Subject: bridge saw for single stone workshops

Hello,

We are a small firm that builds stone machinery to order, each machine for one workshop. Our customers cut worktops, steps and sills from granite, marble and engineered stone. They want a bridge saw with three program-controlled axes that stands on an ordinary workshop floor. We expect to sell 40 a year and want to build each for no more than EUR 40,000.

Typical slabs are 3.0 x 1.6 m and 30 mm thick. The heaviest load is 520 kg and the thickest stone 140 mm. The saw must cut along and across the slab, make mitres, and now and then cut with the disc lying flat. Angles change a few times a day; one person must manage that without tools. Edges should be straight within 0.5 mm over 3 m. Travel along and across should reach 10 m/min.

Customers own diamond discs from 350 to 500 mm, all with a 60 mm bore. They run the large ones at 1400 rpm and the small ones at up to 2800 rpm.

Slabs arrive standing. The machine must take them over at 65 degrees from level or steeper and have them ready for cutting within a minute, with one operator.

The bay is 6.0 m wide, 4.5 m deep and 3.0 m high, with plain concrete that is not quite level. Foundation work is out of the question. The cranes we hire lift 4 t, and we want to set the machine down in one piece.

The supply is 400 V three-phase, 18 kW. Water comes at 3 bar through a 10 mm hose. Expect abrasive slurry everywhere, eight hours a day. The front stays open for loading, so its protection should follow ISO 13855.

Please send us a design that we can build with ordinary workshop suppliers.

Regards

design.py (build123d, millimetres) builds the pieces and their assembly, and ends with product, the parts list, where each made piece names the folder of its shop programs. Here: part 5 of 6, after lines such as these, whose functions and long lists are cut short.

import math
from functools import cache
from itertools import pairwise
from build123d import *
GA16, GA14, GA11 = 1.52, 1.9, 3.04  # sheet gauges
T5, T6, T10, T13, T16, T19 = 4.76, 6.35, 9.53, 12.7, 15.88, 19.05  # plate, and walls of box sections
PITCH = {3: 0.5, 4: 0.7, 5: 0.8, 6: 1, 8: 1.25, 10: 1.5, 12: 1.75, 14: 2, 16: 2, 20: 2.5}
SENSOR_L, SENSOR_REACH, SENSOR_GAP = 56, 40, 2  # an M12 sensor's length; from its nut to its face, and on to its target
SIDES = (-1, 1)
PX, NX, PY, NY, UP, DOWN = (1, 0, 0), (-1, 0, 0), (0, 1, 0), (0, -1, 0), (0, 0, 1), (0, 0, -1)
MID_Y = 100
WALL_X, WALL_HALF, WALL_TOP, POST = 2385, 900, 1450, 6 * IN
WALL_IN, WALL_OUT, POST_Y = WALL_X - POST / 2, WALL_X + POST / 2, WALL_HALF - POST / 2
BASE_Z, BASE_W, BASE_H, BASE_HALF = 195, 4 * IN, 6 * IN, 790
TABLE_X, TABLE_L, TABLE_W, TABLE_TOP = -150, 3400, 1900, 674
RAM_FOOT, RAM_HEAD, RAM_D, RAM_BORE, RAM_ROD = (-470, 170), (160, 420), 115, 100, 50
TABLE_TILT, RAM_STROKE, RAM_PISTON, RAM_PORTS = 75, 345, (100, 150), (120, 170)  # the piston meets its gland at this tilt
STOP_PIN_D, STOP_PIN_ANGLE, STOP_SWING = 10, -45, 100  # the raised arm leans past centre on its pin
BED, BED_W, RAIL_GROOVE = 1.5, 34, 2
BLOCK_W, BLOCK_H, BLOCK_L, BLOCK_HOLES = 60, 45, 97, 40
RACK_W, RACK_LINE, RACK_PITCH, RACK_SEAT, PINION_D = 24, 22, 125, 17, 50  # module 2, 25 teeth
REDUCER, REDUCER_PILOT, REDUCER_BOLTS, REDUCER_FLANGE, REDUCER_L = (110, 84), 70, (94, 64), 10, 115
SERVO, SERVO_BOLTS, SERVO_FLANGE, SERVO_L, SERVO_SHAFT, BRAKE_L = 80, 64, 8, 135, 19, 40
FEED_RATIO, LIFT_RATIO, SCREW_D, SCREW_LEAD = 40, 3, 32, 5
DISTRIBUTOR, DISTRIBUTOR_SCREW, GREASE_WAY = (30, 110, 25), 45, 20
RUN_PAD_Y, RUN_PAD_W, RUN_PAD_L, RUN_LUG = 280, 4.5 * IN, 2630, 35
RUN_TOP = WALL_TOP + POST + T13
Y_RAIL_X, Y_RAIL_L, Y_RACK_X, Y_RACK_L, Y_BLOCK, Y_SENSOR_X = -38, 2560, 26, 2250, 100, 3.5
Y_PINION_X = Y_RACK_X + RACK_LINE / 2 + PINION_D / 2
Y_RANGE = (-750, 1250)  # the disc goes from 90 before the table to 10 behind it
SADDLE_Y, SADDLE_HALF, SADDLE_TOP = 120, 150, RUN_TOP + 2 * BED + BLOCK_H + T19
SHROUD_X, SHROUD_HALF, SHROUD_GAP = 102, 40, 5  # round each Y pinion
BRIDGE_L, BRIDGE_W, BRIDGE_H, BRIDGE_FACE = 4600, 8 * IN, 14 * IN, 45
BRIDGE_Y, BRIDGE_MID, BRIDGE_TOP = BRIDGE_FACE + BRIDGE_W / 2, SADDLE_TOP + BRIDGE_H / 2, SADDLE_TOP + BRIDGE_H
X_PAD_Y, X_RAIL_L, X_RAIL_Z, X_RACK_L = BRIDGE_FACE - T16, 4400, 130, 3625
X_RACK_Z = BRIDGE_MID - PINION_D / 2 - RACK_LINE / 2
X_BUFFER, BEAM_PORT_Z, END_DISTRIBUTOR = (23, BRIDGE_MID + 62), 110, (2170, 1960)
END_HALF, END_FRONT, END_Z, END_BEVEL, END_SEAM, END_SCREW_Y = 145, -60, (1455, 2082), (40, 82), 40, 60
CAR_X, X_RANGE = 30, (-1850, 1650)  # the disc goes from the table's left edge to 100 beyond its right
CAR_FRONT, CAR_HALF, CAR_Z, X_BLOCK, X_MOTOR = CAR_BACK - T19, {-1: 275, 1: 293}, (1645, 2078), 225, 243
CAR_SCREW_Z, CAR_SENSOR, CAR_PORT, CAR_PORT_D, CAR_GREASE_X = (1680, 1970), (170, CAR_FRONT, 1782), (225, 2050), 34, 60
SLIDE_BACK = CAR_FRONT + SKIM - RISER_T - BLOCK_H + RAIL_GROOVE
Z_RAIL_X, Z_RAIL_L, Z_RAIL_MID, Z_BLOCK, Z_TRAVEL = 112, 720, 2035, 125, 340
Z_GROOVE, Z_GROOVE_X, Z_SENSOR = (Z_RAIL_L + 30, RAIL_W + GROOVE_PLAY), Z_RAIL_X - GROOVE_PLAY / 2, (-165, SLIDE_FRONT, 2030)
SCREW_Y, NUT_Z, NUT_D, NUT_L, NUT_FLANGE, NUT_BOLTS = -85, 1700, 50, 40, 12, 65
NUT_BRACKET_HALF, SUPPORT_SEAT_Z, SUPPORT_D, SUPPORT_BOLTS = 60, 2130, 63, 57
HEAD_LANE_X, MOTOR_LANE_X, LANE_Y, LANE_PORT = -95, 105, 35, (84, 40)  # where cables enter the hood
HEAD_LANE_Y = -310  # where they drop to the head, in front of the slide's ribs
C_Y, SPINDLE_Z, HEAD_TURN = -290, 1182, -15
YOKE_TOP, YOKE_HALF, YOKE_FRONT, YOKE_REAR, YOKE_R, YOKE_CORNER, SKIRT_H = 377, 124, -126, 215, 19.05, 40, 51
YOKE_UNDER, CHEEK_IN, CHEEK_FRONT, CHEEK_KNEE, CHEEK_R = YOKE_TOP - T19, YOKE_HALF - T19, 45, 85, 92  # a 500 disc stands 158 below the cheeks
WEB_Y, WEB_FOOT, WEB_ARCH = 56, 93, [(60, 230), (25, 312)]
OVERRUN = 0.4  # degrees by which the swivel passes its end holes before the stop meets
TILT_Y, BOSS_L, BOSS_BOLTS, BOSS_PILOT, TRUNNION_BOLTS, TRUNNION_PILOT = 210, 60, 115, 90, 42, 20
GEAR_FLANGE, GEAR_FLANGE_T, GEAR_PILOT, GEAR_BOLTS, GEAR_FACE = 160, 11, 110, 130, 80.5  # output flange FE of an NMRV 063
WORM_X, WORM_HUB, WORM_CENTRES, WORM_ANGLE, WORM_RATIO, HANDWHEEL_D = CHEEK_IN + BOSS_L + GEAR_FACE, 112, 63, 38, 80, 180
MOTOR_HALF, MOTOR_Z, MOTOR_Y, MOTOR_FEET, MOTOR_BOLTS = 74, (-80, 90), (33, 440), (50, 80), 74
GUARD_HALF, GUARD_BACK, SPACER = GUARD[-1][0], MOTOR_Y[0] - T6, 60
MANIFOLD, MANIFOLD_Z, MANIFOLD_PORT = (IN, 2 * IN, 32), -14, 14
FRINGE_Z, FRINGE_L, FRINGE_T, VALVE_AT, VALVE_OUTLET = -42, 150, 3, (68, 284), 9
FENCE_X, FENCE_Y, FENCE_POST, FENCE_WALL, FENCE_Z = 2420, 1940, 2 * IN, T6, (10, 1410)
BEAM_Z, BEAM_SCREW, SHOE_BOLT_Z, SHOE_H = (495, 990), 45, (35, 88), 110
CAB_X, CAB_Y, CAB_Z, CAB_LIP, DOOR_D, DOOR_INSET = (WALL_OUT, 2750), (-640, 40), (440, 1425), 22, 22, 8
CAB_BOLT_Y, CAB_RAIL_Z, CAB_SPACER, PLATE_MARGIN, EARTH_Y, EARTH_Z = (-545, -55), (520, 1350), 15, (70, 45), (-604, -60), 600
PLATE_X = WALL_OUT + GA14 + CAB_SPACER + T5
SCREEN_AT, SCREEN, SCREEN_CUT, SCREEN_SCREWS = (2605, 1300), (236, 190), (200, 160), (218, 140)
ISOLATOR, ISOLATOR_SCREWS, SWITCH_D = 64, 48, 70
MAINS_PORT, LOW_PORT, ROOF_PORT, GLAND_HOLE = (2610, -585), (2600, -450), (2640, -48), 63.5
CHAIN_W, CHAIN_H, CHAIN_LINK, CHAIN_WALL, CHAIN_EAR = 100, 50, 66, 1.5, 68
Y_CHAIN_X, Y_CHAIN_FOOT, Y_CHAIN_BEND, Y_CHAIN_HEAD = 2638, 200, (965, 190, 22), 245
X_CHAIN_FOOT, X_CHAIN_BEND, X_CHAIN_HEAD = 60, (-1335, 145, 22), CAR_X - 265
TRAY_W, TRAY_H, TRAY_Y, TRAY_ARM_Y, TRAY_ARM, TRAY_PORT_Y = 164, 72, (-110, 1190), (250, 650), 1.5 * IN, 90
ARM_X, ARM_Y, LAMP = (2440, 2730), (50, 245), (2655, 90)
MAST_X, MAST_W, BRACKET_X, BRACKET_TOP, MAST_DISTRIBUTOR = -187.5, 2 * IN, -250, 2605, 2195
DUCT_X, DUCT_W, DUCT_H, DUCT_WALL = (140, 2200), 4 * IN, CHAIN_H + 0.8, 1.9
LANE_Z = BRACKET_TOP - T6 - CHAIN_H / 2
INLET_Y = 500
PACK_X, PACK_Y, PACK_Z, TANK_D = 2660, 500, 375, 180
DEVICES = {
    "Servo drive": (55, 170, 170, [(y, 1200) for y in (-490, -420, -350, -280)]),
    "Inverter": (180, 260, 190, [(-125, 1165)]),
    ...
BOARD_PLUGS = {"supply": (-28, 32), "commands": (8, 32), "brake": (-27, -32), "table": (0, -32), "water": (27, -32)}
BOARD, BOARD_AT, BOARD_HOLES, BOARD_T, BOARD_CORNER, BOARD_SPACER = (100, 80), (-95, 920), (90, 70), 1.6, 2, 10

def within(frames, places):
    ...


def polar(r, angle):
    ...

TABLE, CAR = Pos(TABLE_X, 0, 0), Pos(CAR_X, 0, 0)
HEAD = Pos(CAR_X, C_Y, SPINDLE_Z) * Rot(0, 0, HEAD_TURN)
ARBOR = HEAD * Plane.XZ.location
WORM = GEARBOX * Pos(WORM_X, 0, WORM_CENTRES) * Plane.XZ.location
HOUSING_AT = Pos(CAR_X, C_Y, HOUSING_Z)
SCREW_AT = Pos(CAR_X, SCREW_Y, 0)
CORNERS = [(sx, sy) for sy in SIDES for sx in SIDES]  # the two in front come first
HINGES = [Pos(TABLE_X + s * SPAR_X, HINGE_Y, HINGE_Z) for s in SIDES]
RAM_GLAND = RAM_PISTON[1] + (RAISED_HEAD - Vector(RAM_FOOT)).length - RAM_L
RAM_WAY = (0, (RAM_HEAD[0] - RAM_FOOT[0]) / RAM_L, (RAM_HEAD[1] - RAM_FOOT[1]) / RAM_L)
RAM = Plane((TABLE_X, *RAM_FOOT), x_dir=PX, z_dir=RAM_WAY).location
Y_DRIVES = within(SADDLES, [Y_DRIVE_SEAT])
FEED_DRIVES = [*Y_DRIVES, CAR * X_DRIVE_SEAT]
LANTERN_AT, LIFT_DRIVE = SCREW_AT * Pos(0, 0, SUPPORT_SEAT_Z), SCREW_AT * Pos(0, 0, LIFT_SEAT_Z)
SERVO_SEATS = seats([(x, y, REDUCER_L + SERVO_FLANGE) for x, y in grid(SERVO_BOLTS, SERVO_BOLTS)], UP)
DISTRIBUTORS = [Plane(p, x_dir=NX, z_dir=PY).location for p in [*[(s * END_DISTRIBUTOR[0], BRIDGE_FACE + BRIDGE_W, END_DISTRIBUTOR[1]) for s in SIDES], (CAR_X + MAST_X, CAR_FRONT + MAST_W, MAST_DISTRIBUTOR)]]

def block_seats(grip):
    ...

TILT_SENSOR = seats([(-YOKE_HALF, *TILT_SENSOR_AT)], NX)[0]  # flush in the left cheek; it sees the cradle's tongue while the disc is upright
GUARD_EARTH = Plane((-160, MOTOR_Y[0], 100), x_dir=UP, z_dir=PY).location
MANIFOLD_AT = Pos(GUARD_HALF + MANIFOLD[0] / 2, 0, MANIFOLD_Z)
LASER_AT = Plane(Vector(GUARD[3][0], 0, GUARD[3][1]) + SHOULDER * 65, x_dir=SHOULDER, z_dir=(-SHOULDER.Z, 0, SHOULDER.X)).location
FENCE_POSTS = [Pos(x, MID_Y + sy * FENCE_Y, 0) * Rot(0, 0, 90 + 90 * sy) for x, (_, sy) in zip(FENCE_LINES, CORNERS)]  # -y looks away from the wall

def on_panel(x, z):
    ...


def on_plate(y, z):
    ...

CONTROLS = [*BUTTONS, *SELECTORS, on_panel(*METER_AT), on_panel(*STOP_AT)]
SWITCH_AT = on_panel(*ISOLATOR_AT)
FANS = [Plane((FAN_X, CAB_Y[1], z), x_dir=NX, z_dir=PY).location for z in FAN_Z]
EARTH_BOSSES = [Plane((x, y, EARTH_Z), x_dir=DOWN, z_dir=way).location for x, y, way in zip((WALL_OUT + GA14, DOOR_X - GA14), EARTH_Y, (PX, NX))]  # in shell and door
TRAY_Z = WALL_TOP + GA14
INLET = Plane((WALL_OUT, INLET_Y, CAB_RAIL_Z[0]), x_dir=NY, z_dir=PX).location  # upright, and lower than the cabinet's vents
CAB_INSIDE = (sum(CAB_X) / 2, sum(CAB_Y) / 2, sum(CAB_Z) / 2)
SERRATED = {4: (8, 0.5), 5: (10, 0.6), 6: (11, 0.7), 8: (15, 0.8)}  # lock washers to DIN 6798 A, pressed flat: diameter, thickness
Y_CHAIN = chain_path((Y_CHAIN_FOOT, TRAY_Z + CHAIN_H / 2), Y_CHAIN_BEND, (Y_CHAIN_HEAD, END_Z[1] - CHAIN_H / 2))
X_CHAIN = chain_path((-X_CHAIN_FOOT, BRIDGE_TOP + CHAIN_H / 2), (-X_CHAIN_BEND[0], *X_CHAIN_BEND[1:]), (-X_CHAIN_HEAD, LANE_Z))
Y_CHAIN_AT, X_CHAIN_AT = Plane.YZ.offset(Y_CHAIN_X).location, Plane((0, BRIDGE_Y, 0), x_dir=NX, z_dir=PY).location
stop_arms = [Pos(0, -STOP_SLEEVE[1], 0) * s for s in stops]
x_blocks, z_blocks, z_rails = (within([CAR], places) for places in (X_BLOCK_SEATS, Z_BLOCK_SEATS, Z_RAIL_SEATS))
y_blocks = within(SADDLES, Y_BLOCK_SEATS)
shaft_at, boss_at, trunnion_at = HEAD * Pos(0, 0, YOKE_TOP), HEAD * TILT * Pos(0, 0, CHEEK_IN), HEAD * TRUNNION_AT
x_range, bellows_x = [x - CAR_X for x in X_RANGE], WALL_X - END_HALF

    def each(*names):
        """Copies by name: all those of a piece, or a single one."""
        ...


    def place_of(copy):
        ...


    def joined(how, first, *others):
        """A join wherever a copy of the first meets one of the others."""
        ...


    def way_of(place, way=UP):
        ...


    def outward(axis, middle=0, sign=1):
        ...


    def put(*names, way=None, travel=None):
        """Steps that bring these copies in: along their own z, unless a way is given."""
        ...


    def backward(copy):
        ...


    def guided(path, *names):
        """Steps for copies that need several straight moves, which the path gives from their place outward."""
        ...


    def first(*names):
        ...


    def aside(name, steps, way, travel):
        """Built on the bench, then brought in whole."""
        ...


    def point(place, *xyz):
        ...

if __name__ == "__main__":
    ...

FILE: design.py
    out_x, in_x, out_y = outward(0), outward(0, sign=-1), outward(1, MID_Y)
    head_x, head_y = way_of(HEAD, PX), way_of(HEAD, PY)
    minus = lambda way: tuple(-v for v in way)

    def drive_steps(k):
        """A feed drive: reducer with its pinion, then the motor."""
        way, four = way_of(FEED_DRIVES[k - 1]), slice(4 * k - 4, 4 * k)
        bench = first(f"Feed reducer-{k}", f"Feed output-{k}", f"Feed input-{k}") + put(f"Pinion-{k}", way=backward) + put(f"Pinion screw-{k}")
        return aside(f"drive {k}", bench, way, 90) + put(*each("Reducer screw")[four]) + put(f"Feed motor-{k}", f"Feed rotor-{k}", travel=60) + put(*each("Servo screw")[four])

    def leaf_steps(k):
        stiles, rails = each("Leaf stile")[2 * k : 2 * k + 2], each("Leaf rail")[3 * k : 3 * k + 3]
        sx, sy = CORNERS[k]
        bench = first(stiles[0]) + put(*rails, way=PY, travel=50) + put(stiles[1], way=PY) + put(f"Mesh-{k + 1}", way=(sx, 0, 0), travel=30)
        return aside(f"leaf {k + 1}", bench, (0, sy, 0), 300)

    def bent_in(*names):
        """Steps for bands, chains and bellows, which are bent into place by hand."""
        return [{"put": [copy], "in_place": "opened"} for copy in each(*names)]

    def poured(name):
        return [{"put": [copy], "in_place": "poured"} for copy in each(name)]

    def end_steps(side):
        bench = first(f"{side} end cover") + put(f"{side} end lid", way=UP)
        return aside(f"{side.lower()} end", bench, UP, 700) + put(f"{side} end back", way=PY)

    def earth_steps(k):
        return put(f"Earth lug-{k}") + put(f"Lock washer-{k}") + put(f"Earth screw-{k}")

    def through_door(copy):
        place = place_of(copy)
        return [100 * v for v in way_of(place)], (0, math.copysign(60, CAB_INSIDE[1] - place.position.Y), 0), (320, 0, 0)

    def in_head(*moves):
        return lambda copy: [way_of(HEAD, move) for move in moves]

    def off_stud(copy):
        spoke = place_of(copy).position - (boss_at * Pos(0, 0, BOSS_L + GEAR_FLANGE_T)).position
        return way_of(HEAD, (12, 0, 0)), [round(3 * v, 2) for v in spoke]

    def off_rail(copy):
        return (0, RUN_PAD_Y - Y_RAIL_L / 2 - BLOCK_L / 2 - 10 - round(place_of(copy).position.Y), 0), (0, 0, 200)

    frame_steps = (
        first("Base beam-1") + put("Cross member", way=PY, travel=100) + put("Base beam-2", way=PY) + put("Wall sill", way=out_x) + put("Cabinet rail", "Cabinet bracket", way=PX)
        + put("Wall post", way=out_y) + put("Foot plate", way=DOWN) + put("Wall gusset", way=in_x) + put("Runway", way=UP) + put("Wall skin", way=in_x, travel=200)
        + put("Runway pad", way=UP) + put("Runway lug", *each("Home cam")[:4], way=UP) + put("Runway plate", way=out_y) + put("Runway cap", way=NY) + put("Tray arm", way=PX) + put("Pack shelf", way=PX)
        + put("Centre leg", way=DOWN) + put("Centre plate", way=DOWN) + put("Anchor lug", way=PY, travel=250) + put("Hinge pad", way=UP) + put("Hinge rib", way=NY) + put("Rest pad", "Switch post", way=UP)
    )
    table_steps = (
        first("Table rail-1") + put("Table end-1", way=NX) + put("Table stringer", way=PX, travel=100) + put("Table end-2", way=PX) + put("Table rail-2", way=PY)
        + put("Table spar", "Table channel", way=DOWN) + put("Ram beam", way=DOWN) + put("Hinge lug", "Ram lug", way=DOWN) + put("Stop boss", "Corner cap")
    )
    bridge_steps = (
        first("Bridge beam") + put("Rail pad", "Rack pad", "Buffer lug", *each("Home cam")[4:], way=NY) + put("Beam plate", way=out_x) + put("Saddle", way=DOWN) + put("Saddle rib", way=out_x) + put("Pinion shroud", way=DOWN)
        + put("Cable duct", "Arm post", way=UP) + poured("X rail bed") + put("X rail", way=NY) + put("X rail screw") + put("X block", way=PX, travel=2500) + put("X rack", way=NY) + put("X rack screw")
        + put("X buffer") + put("Distributor-1", "Distributor-2") + put(*each("Distributor screw")[:4])
    )
    carriage_steps = (
        first("Carriage plate") + put("Nut bracket", "Z cam", way=NY) + put("Striker", way=PY) + put("Bellows frame-1", way=DOWN) + put("Bellows frame-2", "Chain mast", way=UP) + put("Chain bracket", way=UP)
        + put("Distributor-3") + put(*each("Distributor screw")[4:])
    )
    # under the press: a sleeve through the housing backs the lower cone while the shaft goes in; the upper cone slides on afterwards
    swivel_steps = (
        first("Swivel housing") + put("Bearing cup-1", "Bearing cone-1", way=DOWN, travel=60) + put("Swivel seal", way=DOWN, travel=40) + put("Index plate", way=DOWN) + put("Index screw")
        + put("Swivel shaft", way=DOWN, travel=240) + put("Bearing cup-2", "Bearing cone-2", way=UP, travel=60) + put("Swivel nut", way=UP, travel=40)
    )
    slide_steps = (
        first("Slide plate") + put("Bellows frame-3", "Bellows frame-4", way=PY) + put("Cable plate", way=PY) + put("Lower shelf", way=NY) + put("Shelf rib", way=NY) + put("Upper shelf", way=NY) + put("Slide rib", way=NY)
        + put("Z rail", way=PY, travel=200) + put("Z rail screw") + put("Z block", way=UP, travel=1000) + put("Screw lantern", way=PY) + put("Lantern screw")
        + put("Screw support", "Support ring", way=DOWN) + put("Support screw") + put("Z buffer-1", way=DOWN)
        + put("Riser", way=PY) + aside("carriage", carriage_steps, PY, 200) + put("Z block screw")
        + put("Ball screw", "Ball nut", way=DOWN, travel=720) + put("Nut screw") + put("Z buffer-2", way=DOWN) + put("Buffer washer") + put("Buffer bolt") + put("Screw locknut", way=UP, travel=500) + put("Coupling", way=UP, travel=450)
        + put("Lift reducer", "Lift output", "Lift input", travel=400) + put(*each("Reducer screw")[12:]) + put("Coupling screw") + put("Lift motor", "Lift rotor", travel=260) + put(*each("Servo screw")[12:])
        + aside("swivel", swivel_steps, DOWN, 240) + put("Housing screw") + guided(lambda copy: [(0, -60, 0), (200, 0, 0)], "Home sensor-3") + put("Z sensor", travel=300) + put("Swivel sensor") + put("Edge strip", way=UP)
    )
    cradle_steps = first("Cradle top") + put("Cradle side", "Left cradle side", way=DOWN) + put("Tilt stop nut") + put("Tilt stop")
    yoke_steps = (
        first("Yoke plate") + put("Yoke web", way=DOWN) + put("Yoke cheek", way=head_x) + put("Left cheek", way=minus(head_x)) + put("Yoke skirt", way=DOWN) + put("Swivel stop") + put("Water valve")
        + put("Tilt boss", travel=70) + put("Boss screw") + put("Tilt bush", way=backward) + put("Tilt seal", way=backward) + put("Gearbox stud") + put("Grease nipple")
        + aside("cradle", cradle_steps, DOWN, 300) + put("Trunnion", travel=100) + put("Trunnion screw") + put("Trunnion key")
        + put("Left pivot") + put("Flange bearing", "Flange ring") + put("Flange bolt") + put("Ring screw")
        + put("Friction washer", way=head_y, travel=100) + put("Tilt pointer") + put("Lever washer") + put("Tilt lever") + put("Tilt sensor")
        + put("Worm gearbox", "Worm wheel", "Worm", way=head_x, travel=160) + guided(off_stud, "Gearbox nut") + put("End washer") + put("Wave washer") + put("End bolt")
        + put("Handwheel", travel=60) + put("Handwheel screw")
    )
    guard_steps = first("Guard back") + put("Guard rim", way=minus(head_y), travel=80) + earth_steps(3)
    hood_steps = first("Hood front") + put("Left hood side", way=NX) + put("Right hood side", way=PX) + put("Motor cover", way=PY)
    door_steps = first("Cabinet door") + put(*each("Clinch nut")[12:]) + put("Earth boss-2") + earth_steps(2)
    cabinet_steps = first("Cabinet shell") + put(*each("Clinch nut")[:12]) + put("Earth boss-1") + put("Lock tab", way=outward(2, CAB_INSIDE[2]), travel=120) + put("Cabinet roof", way=UP) + put("Cabinet floor", way=DOWN)
    order = (
        frame_steps + put("Jack nut") + put("Jack", travel=150) + put("Foot pad", way=DOWN) + put("Splash panel", way=in_x) + put("Panel screw")
        + put("Rest nut") + put("Rest") + put("Pillow block", "Pillow ring", way=UP) + put("Pillow bolt")
        + put("Cylinder barrel", "Cylinder rod", way=UP) + put("Pivot pin-4", way=backward) + put("Circlip-4", travel=15)
        + aside("table", table_steps, UP, 300) + put("Hinge sleeve", "Hinge spacer", way=NY, travel=120) + put(*each("Pivot pin")[:3], way=backward) + put(*each("Circlip")[:3], travel=15) + put("Table sensor")
        + put("Deck board", way=UP) + put("Deck screw") + put("Stop base", way=NY) + put("Stop screw") + put("Stop dowel") + put("Stop sleeve") + put("Stop spring", travel=30) + put("Stop arm", way=NY) + put("Stop washer") + put("Stop bolt") + put("Stop knob")
        + poured("Y rail bed") + put("Y rail", way=UP) + put("Y rail screw") + guided(off_rail, "Y block-1", "Y block-4", "Y block-2", "Y block-3") + put("Y rack", way=UP) + put("Y rack screw") + put("Y buffer") + poured("Block bed")
        + aside("bridge", bridge_steps, UP, 500) + put("Y block screw") + drive_steps(1) + drive_steps(2) + put("Home sensor-1", "Home sensor-2")
        + aside("slide", slide_steps, NY, 300) + put("X block screw") + drive_steps(3)
        + aside("yoke", yoke_steps, DOWN, 100) + guided(in_head((0, 0, -120), (0, -300, 0)), "Yoke screw") + put("Index plunger", "Clamp lever") + put("Saw motor", "Saw rotor", way=DOWN) + guided(in_head((0, 0, 100), (0, 400, 0)), "Motor screw")
        + aside("guard", guard_steps, minus(head_y), 120) + put("Guard screw") + put("Guard pillar") + put("Inner flange", travel=80) + put("Disc", travel=60) + put("Outer flange", travel=50) + put("Arbor nut", travel=40)
        + aside("guard cover", first("Guard cover") + put("Arbor cap", way=minus(head_y)), minus(head_y), 60) + put("Guard knob")
        + put("Fringe", way=minus(head_x), travel=30) + put("Fringe strip", way=minus(head_x), travel=30) + put("Fringe screw")
        + put("Manifold", way=head_x) + put("Manifold screw") + put("Hose tail") + put("Front nozzle", "Rear nozzle", way=DOWN, travel=230) + put("Line laser", travel=15) + put("Laser screw")
        + put("Lower bellows", "Upper bellows", way=PY, travel=50) + aside("hood", hood_steps, UP, 1100) + put("Hood screw")
        + put("Left carriage cover", way=NX) + put("Right carriage cover", way=PX) + put("Cover screw")
        + end_steps("Left") + end_steps("Right") + bent_in("End strip") + put("End screw") + put("Lamp arm", way=UP) + put("Arm screw") + put("Signal lamp") + put("Lamp screw")
        + bent_in("Left bellows", "Right bellows") + put("Front bellows", "Rear bellows", way=UP)
        + aside("cabinet", cabinet_steps, PX, 400) + put("Gland", travel=20) + guided(through_door, "Gland nut") + put("Plate spacer") + put("Mounting plate", way=PX, travel=320) + put("Cabinet bolt")
        + put(*DEVICES, travel=320) + put("Device screw") + earth_steps(1) + put("Board spacer") + put("Interface board", travel=320) + put("Board screw")
        + put("Touch panel", "Panel glass") + put("Screen screw") + put("Stop collar") + put("Push button", "Pilot lamp", "Selector", "Ammeter", "Stop button") + put("Panel nut", travel=55)
        + put("Main switch", way=backward) + put("Isolator") + put("Switch screw") + put("Filter fan", "Outlet filter") + put("Filter screw")
        + put("Door seal", way=PX) + aside("door", door_steps, PX, 60) + put("Door hinge", way=PY) + put("Hinge screw") + put("Door lock")
        + put("Power pack", way=PX) + put("Pack bolt") + put("Water inlet") + put("Chain tray", way=UP) + put("Tray screw")
        + put("Chain end", travel=60) + put(*each("Chain screw")[:2], travel=200) + put(*each("Chain screw")[2:]) + put("Chain nut") + bent_in("Y chain", "X chain")
        + [step for k in range(4) for step in leaf_steps(k)] + put("Front post", "Rear post", way=out_y) + put("Leaf screw", travel=40) + put("Post plug") + put("Post shoe", way=out_y) + put("Shoe bolt")
        + put("Light beam", "Beam mirror", way=NY) + put("Beam screw") + put("Yellow spacer") + put("Yellow cover", way=NY) + put("Yellow screw")
    )

    joins = [
        # MAG fillet welds on frame, table, bridge, slide and yoke; TIG on sheet. Screws on all that moves are set with threadlocker.
        *joined("weld", "Base beam", "Cross member", "Wall sill", "Wall post", "Wall gusset", "Centre leg", "Hinge pad", "Hinge rib", "Switch post"),
        *joined("weld", "Wall post", "Wall sill", "Cabinet rail", "Wall skin", "Wall gusset", "Foot plate", "Runway"),
        *joined("weld", "Runway", "Wall skin", "Runway pad", "Runway plate", "Tray arm"), *joined("weld", "Runway plate", "Runway cap"),
        *joined("weld", "Centre plate", "Centre leg", "Anchor lug"), *joined("weld", "Centre leg", "Anchor lug"), *joined("weld", "Hinge pad", "Hinge rib"),
        *joined("weld", "Cross member", "Rest pad"), *joined("weld", "Wall sill", "Pack shelf", "Cabinet bracket"), *joined("weld", "Runway pad", "Runway lug"),
        *joined("weld", "Table end", "Table rail", "Table stringer"), *joined("weld", "Table stringer", "Table spar", "Table channel"), *joined("weld", "Table rail", "Table spar"),
        *joined("weld", "Table spar", "Ram beam", "Hinge lug"), *joined("weld", "Ram beam", "Ram lug"), *joined("weld", "Table rail", "Stop boss"), *joined("weld", "Corner cap", "Table rail"),
        *joined("weld", "Bridge beam", "Cable duct", "Rail pad", "Rack pad", "Beam plate", "Saddle", "Buffer lug"), *joined("weld", "Home cam", "Bridge beam", "Runway pad"), *joined("weld", "Saddle", "Beam plate", "Saddle rib"), *joined("weld", "Beam plate", "Saddle rib"),
        *joined("weld", "Saddle", "Arm post", "Pinion shroud"), *joined("weld", "Left end lid", "Left end cover"), *joined("weld", "Right end lid", "Right end cover"), *joined("weld", "Cable plate", "Bellows frame"),
        *joined("weld", "Carriage plate", "Nut bracket", "Bellows frame", "Striker", "Z cam", "Chain mast"), *joined("weld", "Chain mast", "Chain bracket"),
        *joined("weld", "Slide plate", "Lower shelf", "Upper shelf", "Shelf rib", "Bellows frame"), *joined("weld", "Shelf rib", "Lower shelf", "Upper shelf"), *joined("weld", "Slide rib", "Slide plate", "Upper shelf"),
        *joined("weld", "Hood front", "Left hood side", "Right hood side", "Motor cover"), *joined("weld", "Cradle top", "Cradle side", "Left cradle side"),
        *joined("weld", "Yoke plate", "Yoke skirt", "Yoke cheek", "Left cheek", "Yoke web"), *joined("weld", "Yoke web", "Yoke cheek", "Left cheek"), *joined("weld", "Yoke skirt", "Yoke cheek", "Left cheek"),
        *joined("weld", "Guard back", "Guard rim"), *joined("weld", "Guard cover", "Arbor cap"), *joined("weld", "Leaf stile", "Leaf rail", "Mesh"), *joined("weld", "Leaf rail", "Mesh"),
        *joined("weld", "Cabinet shell", "Cabinet roof", "Cabinet floor", "Lock tab", "Earth boss"), *joined("weld", "Cabinet door", "Earth boss"),
        *joined("press", "Clinch nut", "Cabinet shell", "Cabinet door"), *joined("glue", "Cable plate", "Edge strip"), *joined("glue", "Right end cover", "End strip"),
        *joined("press", "Stop base", "Stop dowel"), *joined("press", "Yoke plate", "Swivel stop"), *joined("press", "Left cradle side", "Left pivot", "Tilt pointer"), *joined("press", "Tilt boss", "Tilt bush"),
        *joined("press", "Swivel housing", "Bearing cup", "Swivel seal"), ["Swivel shaft-1", "Bearing cone-1", "press"], *joined("press", "Post plug", "Front post", "Rear post"),
        *joined("glue", "Cabinet shell", "Door seal"), *joined("glue", "Z buffer", "Screw support", "Buffer washer"),
        *joined("glue", "Y rail bed", "Runway pad"), *joined("glue", "X rail bed", "Rail pad"), *joined("glue", "Block bed", "Saddle"),
        # the bellows' end frames hang on hook-and-loop tape and pull off for service
        *joined("glue", "Front bellows", "Runway plate", "Runway cap", "Left end cover", "Right end cover"), *joined("glue", "Rear bellows", "Runway plate", "Left end back", "Right end back"),
        *joined("glue", "Left bellows", "Left end cover", "Left carriage cover"), *joined("glue", "Right bellows", "Right end cover", "Right carriage cover"),
        *joined("glue", "Bellows frame", "Lower bellows", "Upper bellows"),
        *joined("press", "Chain end", "Y chain", "X chain"),  # the end links snap on to the brackets' pins and pivot there
    ]

    feed = ["left Y", "right Y", "X"]
    sets = lambda k: each("Reducer screw")[4 * k : 4 * k + 4] + each("Servo screw")[4 * k : 4 * k + 4]
    bodies = {
        "frame": [],  # with the cabinet's door, which is unlocked and swung open for service only
        "table": each("Table rail", "Table end", "Corner cap", "Table stringer", "Table spar", "Table channel", "Ram beam", "Hinge lug", "Ram lug", "Deck board", "Deck screw", "Stop base", "Stop screw", "Stop dowel",
                      "Stop boss", "Stop sleeve", "Stop washer", "Stop bolt", "Stop spring", "Pillow ring", "Hinge sleeve", "Hinge spacer", *each("Pivot pin")[:3], *each("Circlip")[:3]),
        "left stop": ["Stop arm-1", "Stop knob-1"],
        "right stop": ["Stop arm-2", "Stop knob-2"],
        "barrel": each("Cylinder barrel"),
        "piston": each("Cylinder rod"),
        "bridge": each("Bridge beam", "Cable duct", "Rail pad", "Rack pad", "Beam plate", "Saddle", "Saddle rib", "Pinion shroud", "Buffer lug", "X buffer", "X rail", "X rail screw", "X rack", "X rack screw", "Y block", "Y block screw",
                       "Left end cover", "Right end cover", "Left end lid", "Right end lid", "End strip", "Left end back", "Right end back", "End screw", *each("Home cam")[4:], "X rail bed", "Block bed",
                       "Arm post", "Arm screw", "Lamp arm", "Signal lamp", "Lamp screw", "Home sensor-1", "Home sensor-2", "Distributor-1", "Distributor-2", *each("Distributor screw")[:4],
                       "Front bellows", "Rear bellows", "X chain", "Chain end-2", "Chain end-3", *each("Chain screw")[2:6], *each("Feed reducer")[:2], *each("Feed motor")[:2], *sets(0), *sets(1)),
        "carriage": each("Carriage plate", "X block", "X block screw", "Riser", "Z block", "Z block screw", "Nut bracket", "Ball nut", "Nut screw", "Bellows frame-1", "Bellows frame-2", "Upper bellows",
                         "Left carriage cover", "Right carriage cover", "Cover screw", "Left bellows", "Right bellows", "Home sensor-3", "Feed reducer-3", "Feed motor-3", *sets(2),
                         "Striker", "Z cam", "Chain mast", "Chain bracket", "Chain end-4", *each("Chain screw")[6:], "Distributor-3", *each("Distributor screw")[4:]),
        "slide": each("Slide plate", "Z rail", "Z rail screw", "Screw lantern", "Lantern screw", "Lower shelf", "Upper shelf", "Shelf rib", "Slide rib", "Bellows frame-3", "Bellows frame-4", "Lower bellows",
                      "Screw support", "Support screw", "Lift reducer", "Lift motor", *sets(3), "Hood front", "Left hood side", "Right hood side", "Motor cover", "Hood screw", "Swivel housing", "Index plate",
                      "Housing screw", "Bearing cup", "Swivel seal", "Cable plate", "Edge strip", "Index screw", "Z buffer-1", "Z sensor", "Swivel sensor"),
        "yoke": each("Swivel shaft", "Swivel nut", "Bearing cone", "Yoke plate", "Yoke skirt", "Yoke cheek", "Yoke screw", "Swivel stop", "Index plunger", "Clamp lever", "Water valve", "Tilt boss", "Tilt bush",
                     "Boss screw", "Worm gearbox", "Left cheek", "Yoke web", "Grease nipple", "Tilt seal", "Gearbox stud", "Gearbox nut", "Flange bearing", "Flange bolt", "Tilt sensor"),
        "handwheel": each("Worm", "Handwheel", "Handwheel screw"),
        "cradle": each("Trunnion", "Trunnion screw", "Trunnion key", "End washer", "Wave washer", "End bolt", "Worm wheel", "Cradle side", "Cradle top", "Tilt stop", "Saw motor", "Motor screw", "Guard back", "Guard rim",
                       "Guard screw", "Guard pillar", "Guard cover", "Arbor cap", "Guard knob", "Fringe", "Fringe strip", "Fringe screw", "Manifold", "Manifold screw", "Hose tail", "Front nozzle",
                       "Rear nozzle", "Line laser", "Laser screw", "Earth lug-3", "Lock washer-3", "Earth screw-3",
                       "Left cradle side", "Left pivot", "Flange ring", "Ring screw", "Tilt pointer", "Tilt stop nut", "Friction washer", "Lever washer", "Tilt lever"),
        "arbor": each("Saw rotor", "Inner flange", "Disc", "Outer flange", "Arbor nut"),
        **{f"{axis} pinion": [f"{name}-{k}" for name in ("Feed output", "Pinion", "Pinion screw")] for k, axis in enumerate(feed, 1)},
        **{f"{axis} rotor": [f"Feed input-{k}", f"Feed rotor-{k}"] for k, axis in enumerate(feed, 1)},
        "Z screw": each("Lift output", "Coupling", "Coupling screw", "Ball screw", "Support ring", "Screw locknut", "Z buffer-2", "Buffer washer", "Buffer bolt"),
        "Z rotor": each("Lift input", "Lift rotor"),
    }

    def hinge(name, on, moves, place, way=UP, **more):
        return {"name": name, "type": "hinge", "on": on, "moves": moves, "at": point(place), "axis": list(way_of(place, way)), **more}

    def slide(name, on, moves, place, way, travel, **more):
        return {"name": name, "type": "slide", "on": on, "moves": moves, "at": point(place), "axis": list(way), "range": list(travel), **more}

    swivel_range, tilt_range = [-180 - OVERRUN - HEAD_TURN, OVERRUN - HEAD_TURN], [0, 90]
    # the PLC moves the table only with the Y sensors on their rear cams, the slide at the top by its absolute encoder, and the swivel and tilt sensors made
    parked = {"bridge": Y_RANGE[1], "slide": 0, "swivel": -HEAD_TURN, "tilt": 0}
    joints = [
        slide("bridge", "frame", "bridge", y_blocks[-1], PY, Y_RANGE),
        slide("carriage", "bridge", "carriage", x_blocks[0], PX, x_range),
        slide("slide", "carriage", "slide", z_blocks[0], UP, (-Z_TRAVEL, 0)),  # by the diameter and tilt entered, the controller stops each disc 4 into the deck, or the guard's cap above it: upright, a 350 disc 337 down, a 500 disc 262; at 45 degrees, a 500 disc 187
        # the levers are slackened to turn or tilt the head; at 0, 90 and 180 the plunger also holds the swivel
        hinge("swivel", "slide", "yoke", HOUSING_AT, range=swivel_range, holds_by=["Clamp lever-1", "Index plate-1"]),
        hinge("tilt", "yoke", "cradle", boss_at, range=tilt_range, holds_by=["Friction washer-1", "Left cheek-1"]),
        hinge("handwheel", "yoke", "handwheel", WORM),
        hinge("spindle", "cradle", "arbor", ARBOR * Pos(0, 0, -MOTOR_Y[0])),
        hinge("table", "frame", "table", HINGES[0], PX, range=[0, TABLE_TILT], after=parked),
        hinge("cylinder", "frame", "barrel", RAM, PX),
        {"name": "ram", "type": "slide", "on": "barrel", "moves": "piston", "at": point(RAM, 0, 0, RAM_GLAND + 30), "axis": list(RAM_WAY)},
        *[hinge(f"{side} stop", "table", f"{side} stop", stop_arms[k], PY, range=[0, STOP_SWING], holds_by=[f"Stop spring-{k + 1}", f"Stop arm-{k + 1}"]) for k, side in enumerate(("left", "right"))],
        *[hinge(f"{axis} {part}", on, f"{axis} {part}", place * Pos(0, 0, z)) for axis, on, place in zip(feed, ("bridge", "bridge", "carriage"), FEED_DRIVES) for part, z in (("pinion", 0), ("rotor", REDUCER_L))],
        hinge("Z screw", "slide", "Z screw", SCREW_AT * Pos(0, 0, SUPPORT_SEAT_Z)),
        hinge("Z rotor", "slide", "Z rotor", LIFT_DRIVE * Pos(0, 0, REDUCER_L)),
    ]
    rolling = 360 / (math.pi * PINION_D)
    couples = [
        *[{"follows": f"{axis} pinion", "drive": drive, "ratio": sign * rolling, "between": [f"Pinion-{k}", rack], "unit": True}
          for k, (axis, drive, sign, rack) in enumerate(zip(feed, ("bridge", "bridge", "carriage"), (-1, 1, -1), ("Y rack-1", "Y rack-2", "X rack-1")), 1)],
        *[{"follows": f"{axis} rotor", "drive": f"{axis} pinion", "ratio": FEED_RATIO, "between": [f"Feed input-{k}", f"Feed output-{k}"], "unit": True} for k, axis in enumerate(feed, 1)],
        {"follows": "Z screw", "drive": "slide", "ratio": 360 / SCREW_LEAD, "between": ["Ball screw-1", "Ball nut-1"], "unit": True},
        {"follows": "Z rotor", "drive": "Z screw", "ratio": LIFT_RATIO, "between": ["Lift input-1", "Lift output-1"], "unit": True},
        {"follows": "handwheel", "drive": "tilt", "ratio": WORM_RATIO, "between": ["Worm-1", "Worm wheel-1"], "unit": True},
    ]

    # ============================================================ cables and hoses
    # Hoses go on over their tails, and each lead has slack for its joint's whole range; both are drawn taut from end to end
    ORANGE, GREEN, WATER, DARK, LIGHT, EARTH, GREASE = "#e2620f rubber", "#1f8a4c rubber", "#1763b8 rubber", "black rubber", "#8b8e92 rubber", "#9fc131 rubber", "copper"
    cables = []

    def run(body, *points):
        """Straight runs through corner points; lead() rounds the corners."""
        points = [Vector(p) for p in points]
        ways = [(b - a).normalized() for a, b in pairwise(points)]
        corners = [(p, w, s * math.tan(math.radians(u.get_angle(v) / 2))) for p, u, v in zip(points[1:], ways, ways[1:]) for w, s in (((u, -1), (v, 1)) if u.get_angle(v) > 5 else (((u + v).normalized(), 0),))]
        return [(body, *station) for station in [(points[0], ways[0], 0), *corners, (points[-1], ways[-1], 0)]]

    def lead(d, finish, *runs):
        """Bends have a radius of 3.4 diameters; from one run to the next the cable hangs in a free loop."""
        cables.append({"d": d, "finish": finish, "through": [[body, [round(v, 2) for v in p + way * back * 3.4 * d], [round(v, 3) for v in way]] for r in runs for body, p, way, back in r]})

    def at(place, *points):
        return [(place * Pos(*p)).position for p in points]

    def terminal(name, side, dy=0, out=40, k=0):
        """On a device's upper (1) or lower (-1) side, or on its front (0)."""
        _, h, depth, spots = DEVICES[name]
        return Vector(PLATE_X + (out if side else depth), spots[k][0] + dy, spots[k][1] + side * h / 2)

    def on_board(name):
        return at(on_plate(*BOARD_AT), (*BOARD_PLUGS[name], BOARD_SPACER + BOARD_T))[0]

    def link(d, finish, a, b, z):
        """From one terminal to another, by a level run at height z."""
        lead(d, finish, run("frame", a, (a.X, a.Y, z), (b.X, b.Y, z), b))

    def jumper(a, b, out):
        """A 24 V pair from one front to another."""
        lead(4, LIGHT, run("frame", a, (PLATE_X + out, a.Y, a.Z), (PLATE_X + out, b.Y, b.Z), b))

    # each cable's place across and up in the chains, and its angle round the saw's lead in the roof gland
    LANES = {
        "left Y encoder": (-37, 4, 180), "X encoder": (-37, -4, 203), "right Y encoder": (-30, 4, 157), "Z encoder": (-30, -4, 226), "left Y sensor": (-23, 7, 136), "right Y sensor": (-23, 2, 118),
        "X sensor": (-23, -4, 247), "water": (-12, 7, None), "lamp": (-3, -6, 266), "left Y power": (4, 5, 92), "X power": (4, -5, 292), "right Y power": (14, 5, 56), "Z power": (14, -5, 328),
        "saw": (28, 0, None), "laser": (39, 0, 15), "earth": (-3, 2, 355), "Z sensor": (-15, -6, 31), "swivel sensor": (-9, -6, 74), "tilt sensor": (-3, 8, 310),
    }

    def in_chain(name, place, path, sign, bodies):
        across, up = (sign * v for v in LANES[name][:2])
        stations = [(k / 12, path @ (k / 12), path % (k / 12)) for k in range(1, 12)]
        return [(bodies[t > 0.5], *at(place, (p.X - way.Y * up, p.Y + way.X * up, across)), Vector(way_of(place, way)), 0) for t, p, way in stations]

    def in_tray(name, y):
        return Y_CHAIN_X + LANES[name][0], y, TRAY_Z + CHAIN_H / 2 + LANES[name][1]

    def y_chain(name, *before):
        return run("frame", *before, in_tray(name, Y_CHAIN_FOOT)) + in_chain(name, Y_CHAIN_AT, Y_CHAIN, 1, ("frame", "bridge"))

    def from_cabinet(name, d, *points, level=0):
        """From a terminal up through the roof gland and the bridge's chain."""
        x, y, _ = Vector(ROOF_PORT) + Vector(polar(21, LANES[name][2]) if level else (0, 0))
        inside = [(*tuple(points[-1])[:2], level), (x, y, level)] if level else []
        return y_chain(name, *points, *inside, (x, y, CAB_Z[1] + 34 + 4.2 * d), in_tray(name, Y_CHAIN_FOOT - 60))

    def from_plc(name, k):
        a = terminal("PLC", 0, 10 * k - 60)
        return from_cabinet(name, 4, a, (CAB_X[1] - 50, a.Y, a.Z), level=CAB_Z[1] - 36)

    def lane(name, x):
        """A point of the level run along the bridge."""
        return Vector(x, BRIDGE_Y - LANES[name][0], END_Z[1] - CHAIN_H / 2 - LANES[name][1])

    def on_bridge(name, *rest):
        corner = lane(name, Y_CHAIN_X + LANES[name][0])
        return run("bridge", (corner.X, Y_CHAIN_HEAD, corner.Z), corner, *rest)

    def to_right_end(name, a, *rest):
        return on_bridge(name, lane(name, a.X), (a.X, a.Y, BRIDGE_TOP - 28), a, *rest)

    def to_left_end(name, a, *rest):
        """Through the bridge beam."""
        drop, z = lane(name, WALL_X + 15), BRIDGE_MID + BEAM_PORT_Z
        return on_bridge(name, drop, (drop.X, drop.Y, z), (35 - WALL_X, drop.Y, z), (a.X, a.Y, z), a, *rest)

    def past_chain(name, x):
        return Vector(x, BRIDGE_Y - LANES[name][0], LANE_Z + LANES[name][1])

    def to_mast(name, *rest):
        """Through the duct and the carriage's chain."""
        return on_bridge(name, lane(name, DUCT_X[0])) + in_chain(name, X_CHAIN_AT, X_CHAIN, -1, ("bridge", "carriage")) + run("carriage", past_chain(name, X_CHAIN_HEAD), *rest)

    def to_hood(name, x, y, *rest):
        """In a hanging loop from the chain's end to the slide, then forward at x as far as y."""
        corner = past_chain(name, X_CHAIN_HEAD + 56)
        z, rise = corner.Z, LANE_Y if x > CAR_X else corner.Y
        return to_mast(name, corner, (corner.X, corner.Y, z - 60 - Z_TRAVEL / 2)) + run("slide", (x, rise, z - 60), (x, rise, z), (x, y, z), *rest)

    def to_carriage(name, dx, dz, *rest):
        """Down beside the mast, along behind the carriage and through its plate."""
        x, y, z, corner = CAR_X + CAR_PORT[0] + dx, BRIDGE_FACE + 15 + dx, CAR_PORT[1] + dz, past_chain(name, CAR_X + MAST_X + 25 + dx)
        return to_mast(name, corner, (corner.X, y, corner.Z), (corner.X, y, z), (x, y, z), (x, max(rest[0].Y, CAR_FRONT - 85), z), *rest)

    def to_head(name, dx, spot, *rest):
        """Down the hood and through the swivel shaft; the rest is in the head's frame."""
        x, y, (top, bottom) = CAR_X + HEAD_LANE_X + dx, HEAD_LANE_Y, at(HEAD, (*spot, YOKE_TOP + 300), (*spot, YOKE_TOP + 215))
        return to_hood(name, x, y, (x, y, top.Z + 150), top, bottom) + run("yoke", *at(HEAD, (*spot, YOKE_TOP), (*spot, YOKE_UNDER - SKIRT_H - 10), *rest))

    def socket(drive, kind, out, length=SERVO_L):
        """The last straight into a motor's socket."""
        x, z = (SERVO / 2 + 18, length - 52) if kind == "power" else (SERVO / 2 + 12, length - 12)
        return at(drive, (x + out, 0, REDUCER_L + z), (x, 0, REDUCER_L + z))

    def down_and_out(angle, z, *points):
        """From inside the cabinet through its floor, to the sill at height z."""
        x, y, _ = Vector(LOW_PORT) + Vector(polar(17, angle) if angle else (0, 0))
        return *points, (x, y, CAB_Z[0] + 75), (x, y, z), (WALL_OUT + 18, y + 120, z)

    # servo motors
    for kind, d, finish, dy, level, dx, port in (("power", 9, ORANGE, 10, 1350, 5, (-6, -2)), ("encoder", 6, GREEN, -12, 1380, -23, (6, -4))):
        left, right, cross, lift = names = [f"{axis} {kind}" for axis in (*feed, "Z")]
        source = [from_cabinet(name, d, terminal("Servo drive", 1, dy, 140 - 28 * k, k), level=level - (d + 1) * k) for k, name in enumerate(names)]
        lead(d, finish, source[0], to_left_end(left, *socket(Y_DRIVES[0], kind, 5.5 * d)))
        lead(d, finish, source[1], to_right_end(right, *socket(Y_DRIVES[1], kind, 5.5 * d)))
        lead(d, finish, source[2], to_carriage(cross, *port, *socket(FEED_DRIVES[2], kind, 5.5 * d)))
        x, (_, b) = CAR_X + MOTOR_LANE_X + dx, socket(LIFT_DRIVE, kind, 0, SERVO_L + BRAKE_L)
        lead(d, finish, source[3], to_hood(lift, x, -20, (x, b.Y, b.Z), b))
    # sensors and lamp
    tails = [at(place_of(copy), (0, 0, 45), (0, 0, 16)) for copy in each("Home sensor", "Z sensor", "Swivel sensor", "Table sensor")]
    lead(4, LIGHT, from_plc("left Y sensor", 0), to_left_end("left Y sensor", *tails[0]))
    lead(4, LIGHT, from_plc("right Y sensor", 1), to_right_end("right Y sensor", *tails[1]))
    lead(4, LIGHT, from_plc("X sensor", 2), to_carriage("X sensor", 1, 8, *tails[2]))
    x, y = CAR_X + HEAD_LANE_X, tails[3][0].Y
    lead(4, LIGHT, from_plc("Z sensor", 5), to_hood("Z sensor", x - 18, y, (x - 18, y, Z_SENSOR[2] + 100), *tails[3]))
    lead(4, LIGHT, from_plc("swivel sensor", 6), to_hood("swivel sensor", x - 12, HEAD_LANE_Y, (x - 12, HEAD_LANE_Y, BRIDGE_TOP + 100), tails[4][0] + Vector(0, 0, 200), tails[4][1]))
    a, (x, y, z), under = terminal("PLC", -1, 60, 60), tails[5][0], BASE_Z - 4
    inside = down_and_out(145, 172, a, (a.X, a.Y, 845), (PLATE_X + 135, a.Y - 40, 815))
    lead(4, LIGHT, run("frame", *inside, (WALL_OUT + 18, PACK_Y + 100, 172), (WALL_OUT + 18, PACK_Y + 200, under), (WALL_OUT + 18, y - 20, under), (x, y - 20, under), (x, y + BASE_W / 2 + 6, under), (x, y + BASE_W / 2 + 6, z), *tails[5]))
    x, _, z = lane("lamp", Y_CHAIN_X + LANES["lamp"][0])
    lead(4, LIGHT, from_plc("lamp", 3), run("bridge", (x, Y_CHAIN_HEAD, z), (x, Y_CHAIN_HEAD - 60, z), (*LAMP, z), (*LAMP, END_Z[1] + T6)))
    # head
    under, box = YOKE_UNDER - SKIRT_H - 10, (0, MOTOR_Y[1] - 60, MOTOR_Z[1] + 47)
    lead(16, ORANGE, from_cabinet("saw", 16, (*ROOF_PORT, terminal("Inverter", 1).Z)), to_head("saw", 0, (-9, 0), (0, WEB_Y + 40, under)), run("cradle", *at(HEAD, (*box[:2], box[2] + 30), box)))
    lead(4, LIGHT, from_plc("laser", 4), to_head("laser", -25, (3, 13), (60, 10, under)), run("cradle", *at(HEAD * LASER_AT, (-35, 30, 19), (-35, 11, 19))))
    (x, y, z), tail = at(TILT_SENSOR, *[(0, 0, SENSOR_L - T19 + out) for out in (24, 0)])
    lead(4, LIGHT, from_plc("tilt sensor", 7), to_head("tilt sensor", 34, (-4, -14), (x, CHEEK_FRONT + 3, under - 5), (x, CHEEK_FRONT + 3, z + 40), (x, y, z), tail))
    a = terminal("Terminal strip", 0, 170)
    lead(4, EARTH, from_cabinet("earth", 4, a, (CAB_X[1] - 35, a.Y, a.Z), level=CAB_Z[1] - 30), to_head("earth", -34, (3, -13), (-YOKE_HALF - 15, 30, under)), run("cradle", *at(HEAD * GUARD_EARTH, (100, 0, 40), (55, 0, 3.5), (20, 0, 3.5))))
    inlet, valve = at(INLET, (0, -42, 17), (0, CAB_RAIL_Z[0] - CAB_RAIL_Z[1] - 20, 17)), (YOKE_HALF + 17, VALVE_AT[0])
    rise = in_tray("water", TRAY_PORT_Y)
    lead(14, WATER, y_chain("water", *inlet, (*rise[:2], inlet[1].Z), rise), to_head("water", 22, (8, 0), (170, -30, under - 2), (232, -8, YOKE_TOP + 5), (*valve, YOKE_TOP + 5), (*valve, VALVE_AT[1] + 42)))
    for s in SIDES:
        tail = at(HEAD * MANIFOLD_AT, (0, s * MANIFOLD_PORT, 165), (0, s * MANIFOLD_PORT, MANIFOLD[2] / 2 + 32))
        lead(12, WATER, run("yoke", *at(HEAD, *[(valve[0], valve[1] + VALVE_OUTLET * s, VALVE_AT[1] - z) for z in (42, 46)])), run("cradle", *at(HEAD, (215, 52 + 7 * s, 192)), *tail))
    # mains, along the sill to the rear
    load, earth = at(SWITCH_AT, *[(20, -ISOLATOR / 2, z) for z in (-25, -58)])
    lead(20, DARK, run("frame", (WALL_X, WALL_HALF + 250, 10), (WALL_X, 760, 10), (WALL_X, 600, 163), (WALL_X, MAINS_PORT[1], 163), (*MAINS_PORT, 163), (*MAINS_PORT, load.Z)))
    link(12, DARK, load, terminal("Breaker", 1, 10, 50), 835)
    link(12, DARK, terminal("Breaker", -1, 10, 50), terminal("Contactor", -1, 5, 50), 640)
    link(12, DARK, terminal("Contactor", 1, 8, 70), terminal("Contactor", 1, -8, 70, 1), 822)

    link(12, DARK, terminal("Contactor", -1, 12, 50, 1), terminal("Inverter", -1, -45, 170), 640)
    link(6, DARK, terminal("Braking resistor", -1, 95, 12), terminal("Inverter", -1, -70, 12), 1003)
    link(6, DARK, terminal("Contactor", -1, -12, 30, 1), terminal("Branch breaker", -1, 0, 30, 1), 660)
    link(6, DARK, terminal("Branch breaker", 1, -10, 30, 1), terminal("Servo drive", -1, -22, 150), 805)
    for k in range(3):
        link(6, DARK, terminal("Servo drive", -1, 12, 60, k), terminal("Servo drive", -1, -12, 60, k + 1), 1090)
        for out in (110, 130):  # bus and safe torque off
            link(4, LIGHT, terminal("Servo drive", -1, 12, out, k), terminal("Servo drive", -1, -12, out, k + 1), 1090)
    link(6, DARK, terminal("Breaker", -1, 18, 25), terminal("Branch breaker", -1, -10, 25), 660)
    link(6, DARK, terminal("Branch breaker", 1, -10, 25), terminal("Power supply", -1, 27, 25), 812)
    link(6, DARK, terminal("Contactor", -1, -15, 65, 1), terminal("Motor protector", -1, 0, 60), 655)
    link(6, DARK, terminal("Motor protector", 1, 0, 62), terminal("Pump contactor", 1, 0, 62), 805)
    lead(8, DARK, run("frame", terminal("Pump contactor", -1, 0, 20), terminal("Terminal strip", 1, -170, 20)))
    link(5, EARTH, earth, terminal("Terminal strip", 1, 150, 20), 645)
    for boss, dy in zip(EARTH_BOSSES, (-175, 170)):  # they stay 30 before the mounting plate until they are past its edge
        a, b, z = terminal("Terminal strip", -1, dy, 30), at(boss, (20, 0, T10 + 3.5))[0], 535
        lead(5, EARTH, run("frame", a, (a.X, a.Y, z), (a.X, b.Y, z), (b.X, b.Y, z), b))
    # 24 V, bus and stop circuit
    lead(4, LIGHT, run("frame", terminal("PLC", 1, 20, 55), terminal("Servo drive", -1, 0, 55, 1)))
    jumper(terminal("Servo drive", 0, 0, k=3), terminal("Inverter", 0, -60), 210)
    jumper(terminal("Power supply", 0, -22), terminal("Safety relay", 0, 10), 138)
    jumper(terminal("Power supply", 0, -8), terminal("PLC", 0, 65), 150)
    jumper(terminal("Safety relay", 0, 0), on_board("supply"), 186)
    jumper(terminal("Safety relay", 0, -12), terminal("PLC", 0, 75), 128)
    link(4, LIGHT, terminal("Safety relay", 1, 15, 70), terminal("Inverter", -1, -80, 70), 1010)
    link(4, LIGHT, terminal("Safety relay", 1, -12, 90), terminal("Servo drive", -1, 12, 130, 3), 1070)
    lead(4, LIGHT, run("frame", terminal("PLC", -1, -18, 40), terminal("Pump contactor", 1, 12, 40)))
    jumper(terminal("PLC", 0, 45), on_board("commands"), 162)
    jumper(on_board("brake"), terminal("Servo drive", 0, 15, k=3), 198)
    for k in range(2):
        link(4, LIGHT, terminal("Safety relay", -1, -2 - 12 * k, 50), terminal("Contactor", 1, 18 * (1 - k), 50, k), 820)  # coil and mirror contact
    a, b = terminal("Power supply", -1, -10, 90), at(FANS[0], (0, 85, -55), (0, 85, -110))
    lead(4, LIGHT, run("frame", a, (a.X, a.Y, 830), (b[1].X, b[1].Y, 830), b[1], b[0]))
    # panel
    ends = [terminal("PLC", 1, 8 * k - 70, 14 + 5 * k) for k in range(9)] + [terminal("Inverter", -1, -60, 140), terminal("Safety relay", 1, 0, 85), terminal("PLC", 1, 50, 20)]
    ends[4] = terminal("Safety relay", 1, -12, 60)  # the reset button
    for k, (place, b) in enumerate(zip([*CONTROLS, on_panel(*SCREEN_AT)], ends)):
        a, turn = at(place, (0, 0, -45), (0, 0, -65 - k))
        z = b.Z + (-25 if k == 9 else 15 + 2 * k)
        lead(4, LIGHT, run("frame", a, turn, (turn.X, turn.Y, z), *[(turn.X, b.Y, z)] * (k in (4, 9, 10)), (b.X, b.Y, z), b))
    # power pack, water inlet and light beams
    a, b = terminal("Terminal strip", -1, -100, 20), Vector(PACK_X + 94, PACK_Y + 160, PACK_Z - 45)
    lead(10, DARK, run("frame", *down_and_out(0, 250, a, (a.X, a.Y, CAB_Z[0] + 75)), (WALL_OUT + 18, PACK_Y - 100, 250), (b.X, b.Y, 250), b))
    for name, angle, z, rest in (
        ("table", 30, 275, [(WALL_OUT + 18, 60, 275), (WALL_OUT + 18, 60, PACK_Z + 100), (PACK_X, PACK_Y - 170, PACK_Z + 100), (PACK_X, PACK_Y - 95, PACK_Z + 100)]),
        ("water", 90, 290, [(WALL_OUT + 18, 80, 290), (WALL_OUT + 18, 80, CAB_RAIL_Z[0]), (WALL_OUT + 18, INLET_Y - 15, CAB_RAIL_Z[0])]),
    ):
        a = on_board(name)
        lead(5, DARK, run("frame", *down_and_out(angle, z, a, (PLATE_X + 110, a.Y, a.Z), (PLATE_X + 110, a.Y, 700)), *rest))
    a, b, z = terminal("PLC", -1, 48, 60), Vector(WALL_OUT + 18, INLET_Y - 15, CAB_RAIL_Z[0] - 10), 262  # the inlet's pressure switch
    lead(4, LIGHT, run("frame", *down_and_out(117, z, a, (a.X, a.Y, 845), (PLATE_X + 135, a.Y - 40, 815)), (b.X, 100, z), (b.X, 100, b.Z), b))
    for k, z in enumerate(BEAM_Z):
        a, low = terminal("Safety relay", -1, 10 * k - 5, 85), 146 - 5 * k
        inside = down_and_out(200 + 50 * k, low, a, (a.X, a.Y, 835), (PLATE_X + 125, a.Y - 40, 800))[:-1]
        head = at(FENCE_POSTS[1], *[(x, -FENCE_POST / 2 - 11, z - 22) for x in (-35 - 6 * k, -20)])
        lead(4, LIGHT, run("frame", *inside, (WALL_OUT + 6, -600, low), (WALL_OUT + 6, -880, low), (FENCE_X, -940, low), (FENCE_X, -1720, low), (head[0].X, -1780, low), (head[0].X, head[0].Y, low), *head))
    # hydraulic hoses, under the sill and behind the front beam
    for k, s in enumerate(SIDES):
        port, x, y, z = Vector(PACK_X - 65, PACK_Y - 20, PACK_Z + 25 * s), WALL_X + 40 + 18 * k, MID_Y - BASE_HALF + BASE_W + 30 - 17 * k, BASE_Z - 9
        drop = (WALL_OUT + 62 - 10 * k, PACK_Y - 130 - 20 * k)
        barrel = [(x, 0, RAM_PORTS[k]) for x in (170, RAM_D / 2 + 40)]
        lead(12, DARK, run("frame", port, (drop[0], port.Y, port.Z), (*drop, port.Z), (*drop, z), (x, drop[1] - 60, z), (x, y, z), (TABLE_X + 480, y, z)), run("barrel", *at(RAM, *barrel)))
    # grease pipes: from a distributor to each ball block and the ball nut, and to each rack beside its pinion
    def grease(body, k, outlet, level, *rest):
        start = at(DISTRIBUTORS[k], (6 * (outlet % 3 - 1), -DISTRIBUTOR[1] / 2, 4 + 6 * (outlet // 3)))[0]
        lead(4, GREASE, run(body, start, (start.X, start.Y, level), *rest))

    port = BLOCK_H - 12  # a block's grease port, over the rail's seat
    for k, s in enumerate(SIDES):
        x, z, rear = s * (WALL_X + Y_RAIL_X), RUN_TOP + BED + port, BRIDGE_FACE + BRIDGE_W + 4
        ways = [[(x, SADDLE_Y + t * 4, z), (x, SADDLE_Y + t * (Y_BLOCK - BLOCK_L / 2), z)] for t in SIDES] + [[(x + s * 6, SADDLE_Y, z), (s * (WALL_X + Y_PINION_X - 19), SADDLE_Y + SHROUD_HALF - GA11, z)]]
        for n, way in enumerate(ways):
            level = END_DISTRIBUTOR[1] - 75 - 6 * n
            grease("bridge", k, n, level, (way[0][0], rear, level), (*way[0][:2], level), *way)
    y, front = X_PAD_Y - BED - port, SLIDE_BACK - RAIL_GROOVE + port
    ways = [[(s * (X_BLOCK - 73 + 4 * t), y, z), (s * (X_BLOCK - BLOCK_L / 2), y, z)] for s in SIDES for t in SIDES for z in [BRIDGE_MID + t * X_RAIL_Z]]
    ways += [[(x, y, z), (x, front, z), (s * Z_RAIL_X, front, z), (s * Z_RAIL_X, front, BRIDGE_MID + t * (Z_BLOCK - BLOCK_L / 2))] for s in SIDES for t in SIDES for x, z in [(s * CAR_GREASE_X + 3 * t, BRIDGE_MID + 4 * t)]]
    x, z = -CAR_GREASE_X - 6, NUT_Z - NUT_FLANGE / 2
    ways += [[(x, y, BRIDGE_MID), (x, SCREW_Y, BRIDGE_MID), (x, SCREW_Y, z), (-40, SCREW_Y, z)], [(X_BLOCK - 62, y, BRIDGE_MID + 25), (X_MOTOR - 28, X_PAD_Y - RACK_W / 2, X_RACK_Z + RACK_LINE / 2 + 2)]]
    for n, way in enumerate(ways):
        level = CAR_Z[1] - 6 - 2 * n
        grease("carriage", 2, n, level, *at(CAR, (*way[0][:2], level), *way))

    # ============================================================ pieces
    GREY, WHITE, BLUE, YELLOW, BLACK, ZINC = "#d9dbde paint", "#e8e9ea paint", "#0c38c4 paint", "#ffd400 paint", "black paint", "zinc steel"
    S235, DC01, INOX = "mild steel S235", "steel DC01", "stainless steel 304"

    def made(material, finish, *names, **more):
        return {n: {"folder": n.lower().replace(" ", "_"), "material": material, "finish": finish, **more} for n in names}

    def standard(code, *names):
        return {n: {"bought": code} for n in names}

    def stainless(code, *names):
        """A2 fasteners, where the water reaches."""
        return {n: {"bought": code, "finish": "stainless steel", "material": INOX} for n in names}

    def bought(what, finish, material="steel", threads=(), **grams):
        """One bought unit; each keyword is a piece of it and its mass."""
        return {n.replace("_", " "): {"bought": what, "finish": finish, "material": material, "grams": g, **({"threads": list(threads)} if threads and not k else {})} for k, (n, g) in enumerate(grams.items())}

    def thread(place, d, z0, z1, male=False, pitch=None):
        return {"male": male, "d": d, "pitch": pitch or PITCH[d], "from": point(place, 0, 0, z0), "to": point(place, 0, 0, z1)}

    def tapped(places, d, start, depth):
        return [thread(p, d, -start, -depth) for p in places]

    def stud(d, z0, z1, pitch=None):
        return [thread(Pos(), d, z0, z1, True, pitch)]

    def locked(head, m, length, **grams):
        """A2 screws that are sold with their lock washers on them."""
        what, threads = f"{head} screw M{m} x {length} with captive serrated lock washer, A2", stud(m, 0, SERRATED[m][1] - length)
        return {n: piece for name, g in grams.items() for n, piece in bought(what, "stainless steel", INOX, threads, **{name: g}).items()}

    def nut(d, height, pitch):
        return [thread(Pos(), d, 0, height, False, pitch)]

    block_threads, reducer_threads, m22 = tapped(block_seats(0), 8, 0, 14), tapped(SERVO_SEATS, 5, SERVO_FLANGE, SERVO_FLANGE + 16), stud(22, 0, -16, 1)
    pillar = stud(6, 0, -8) + tapped([Pos(0, 0, SPACER)], 6, 0, 15)
    in_motor = lambda places: within([Plane.XZ.location.inverse()], places)
    guide, racks, motor, reducer = "profile rail guide, size 30", "rack and pinion set, module 2, 25 teeth", "AC servo motor 400 V 750 W 3000 rpm with encoder", "planetary gearbox size 80"
    gearbox, sensor = f"worm gearbox NMRV 063 FE, {WORM_RATIO}:1, self-locking", "inductive sensor M12 24 V, 4 mm range"
    pieces = {
        **made(S235, GREY, "Base beam", "Cross member", "Wall sill", "Wall post", "Cabinet rail", "Wall skin", "Wall gusset", "Centre leg", "Anchor lug", "Hinge pad", "Hinge rib",
               "Runway", "Runway pad", "Runway plate", "Tray arm", "Pack shelf", "Foot pad", "Table rail", "Table end", "Table stringer", "Table spar", "Table channel", "Ram beam", "Hinge lug",
               "Ram lug", "Bridge beam", "Cable duct", "Rail pad", "Rack pad", "Beam plate", "Saddle", "Saddle rib", "Pinion shroud", "Buffer lug", "Lamp arm", "Carriage plate", "Riser", "Nut bracket", "Bellows frame", "Slide plate",
               "Lower shelf", "Upper shelf", "Shelf rib", "Slide rib", "Chain bracket", "Yoke plate", "Yoke skirt", "Yoke cheek", "Cradle side", "Cradle top", "Lock tab",
               "Corner cap", "Stop boss", "Arm post", "Cable plate", "Earth boss", "Cabinet bracket", "Switch post", "Runway lug", "Home cam", "Striker", "Z cam", "Chain mast", "Left cheek", "Yoke web", "Left cradle side"),
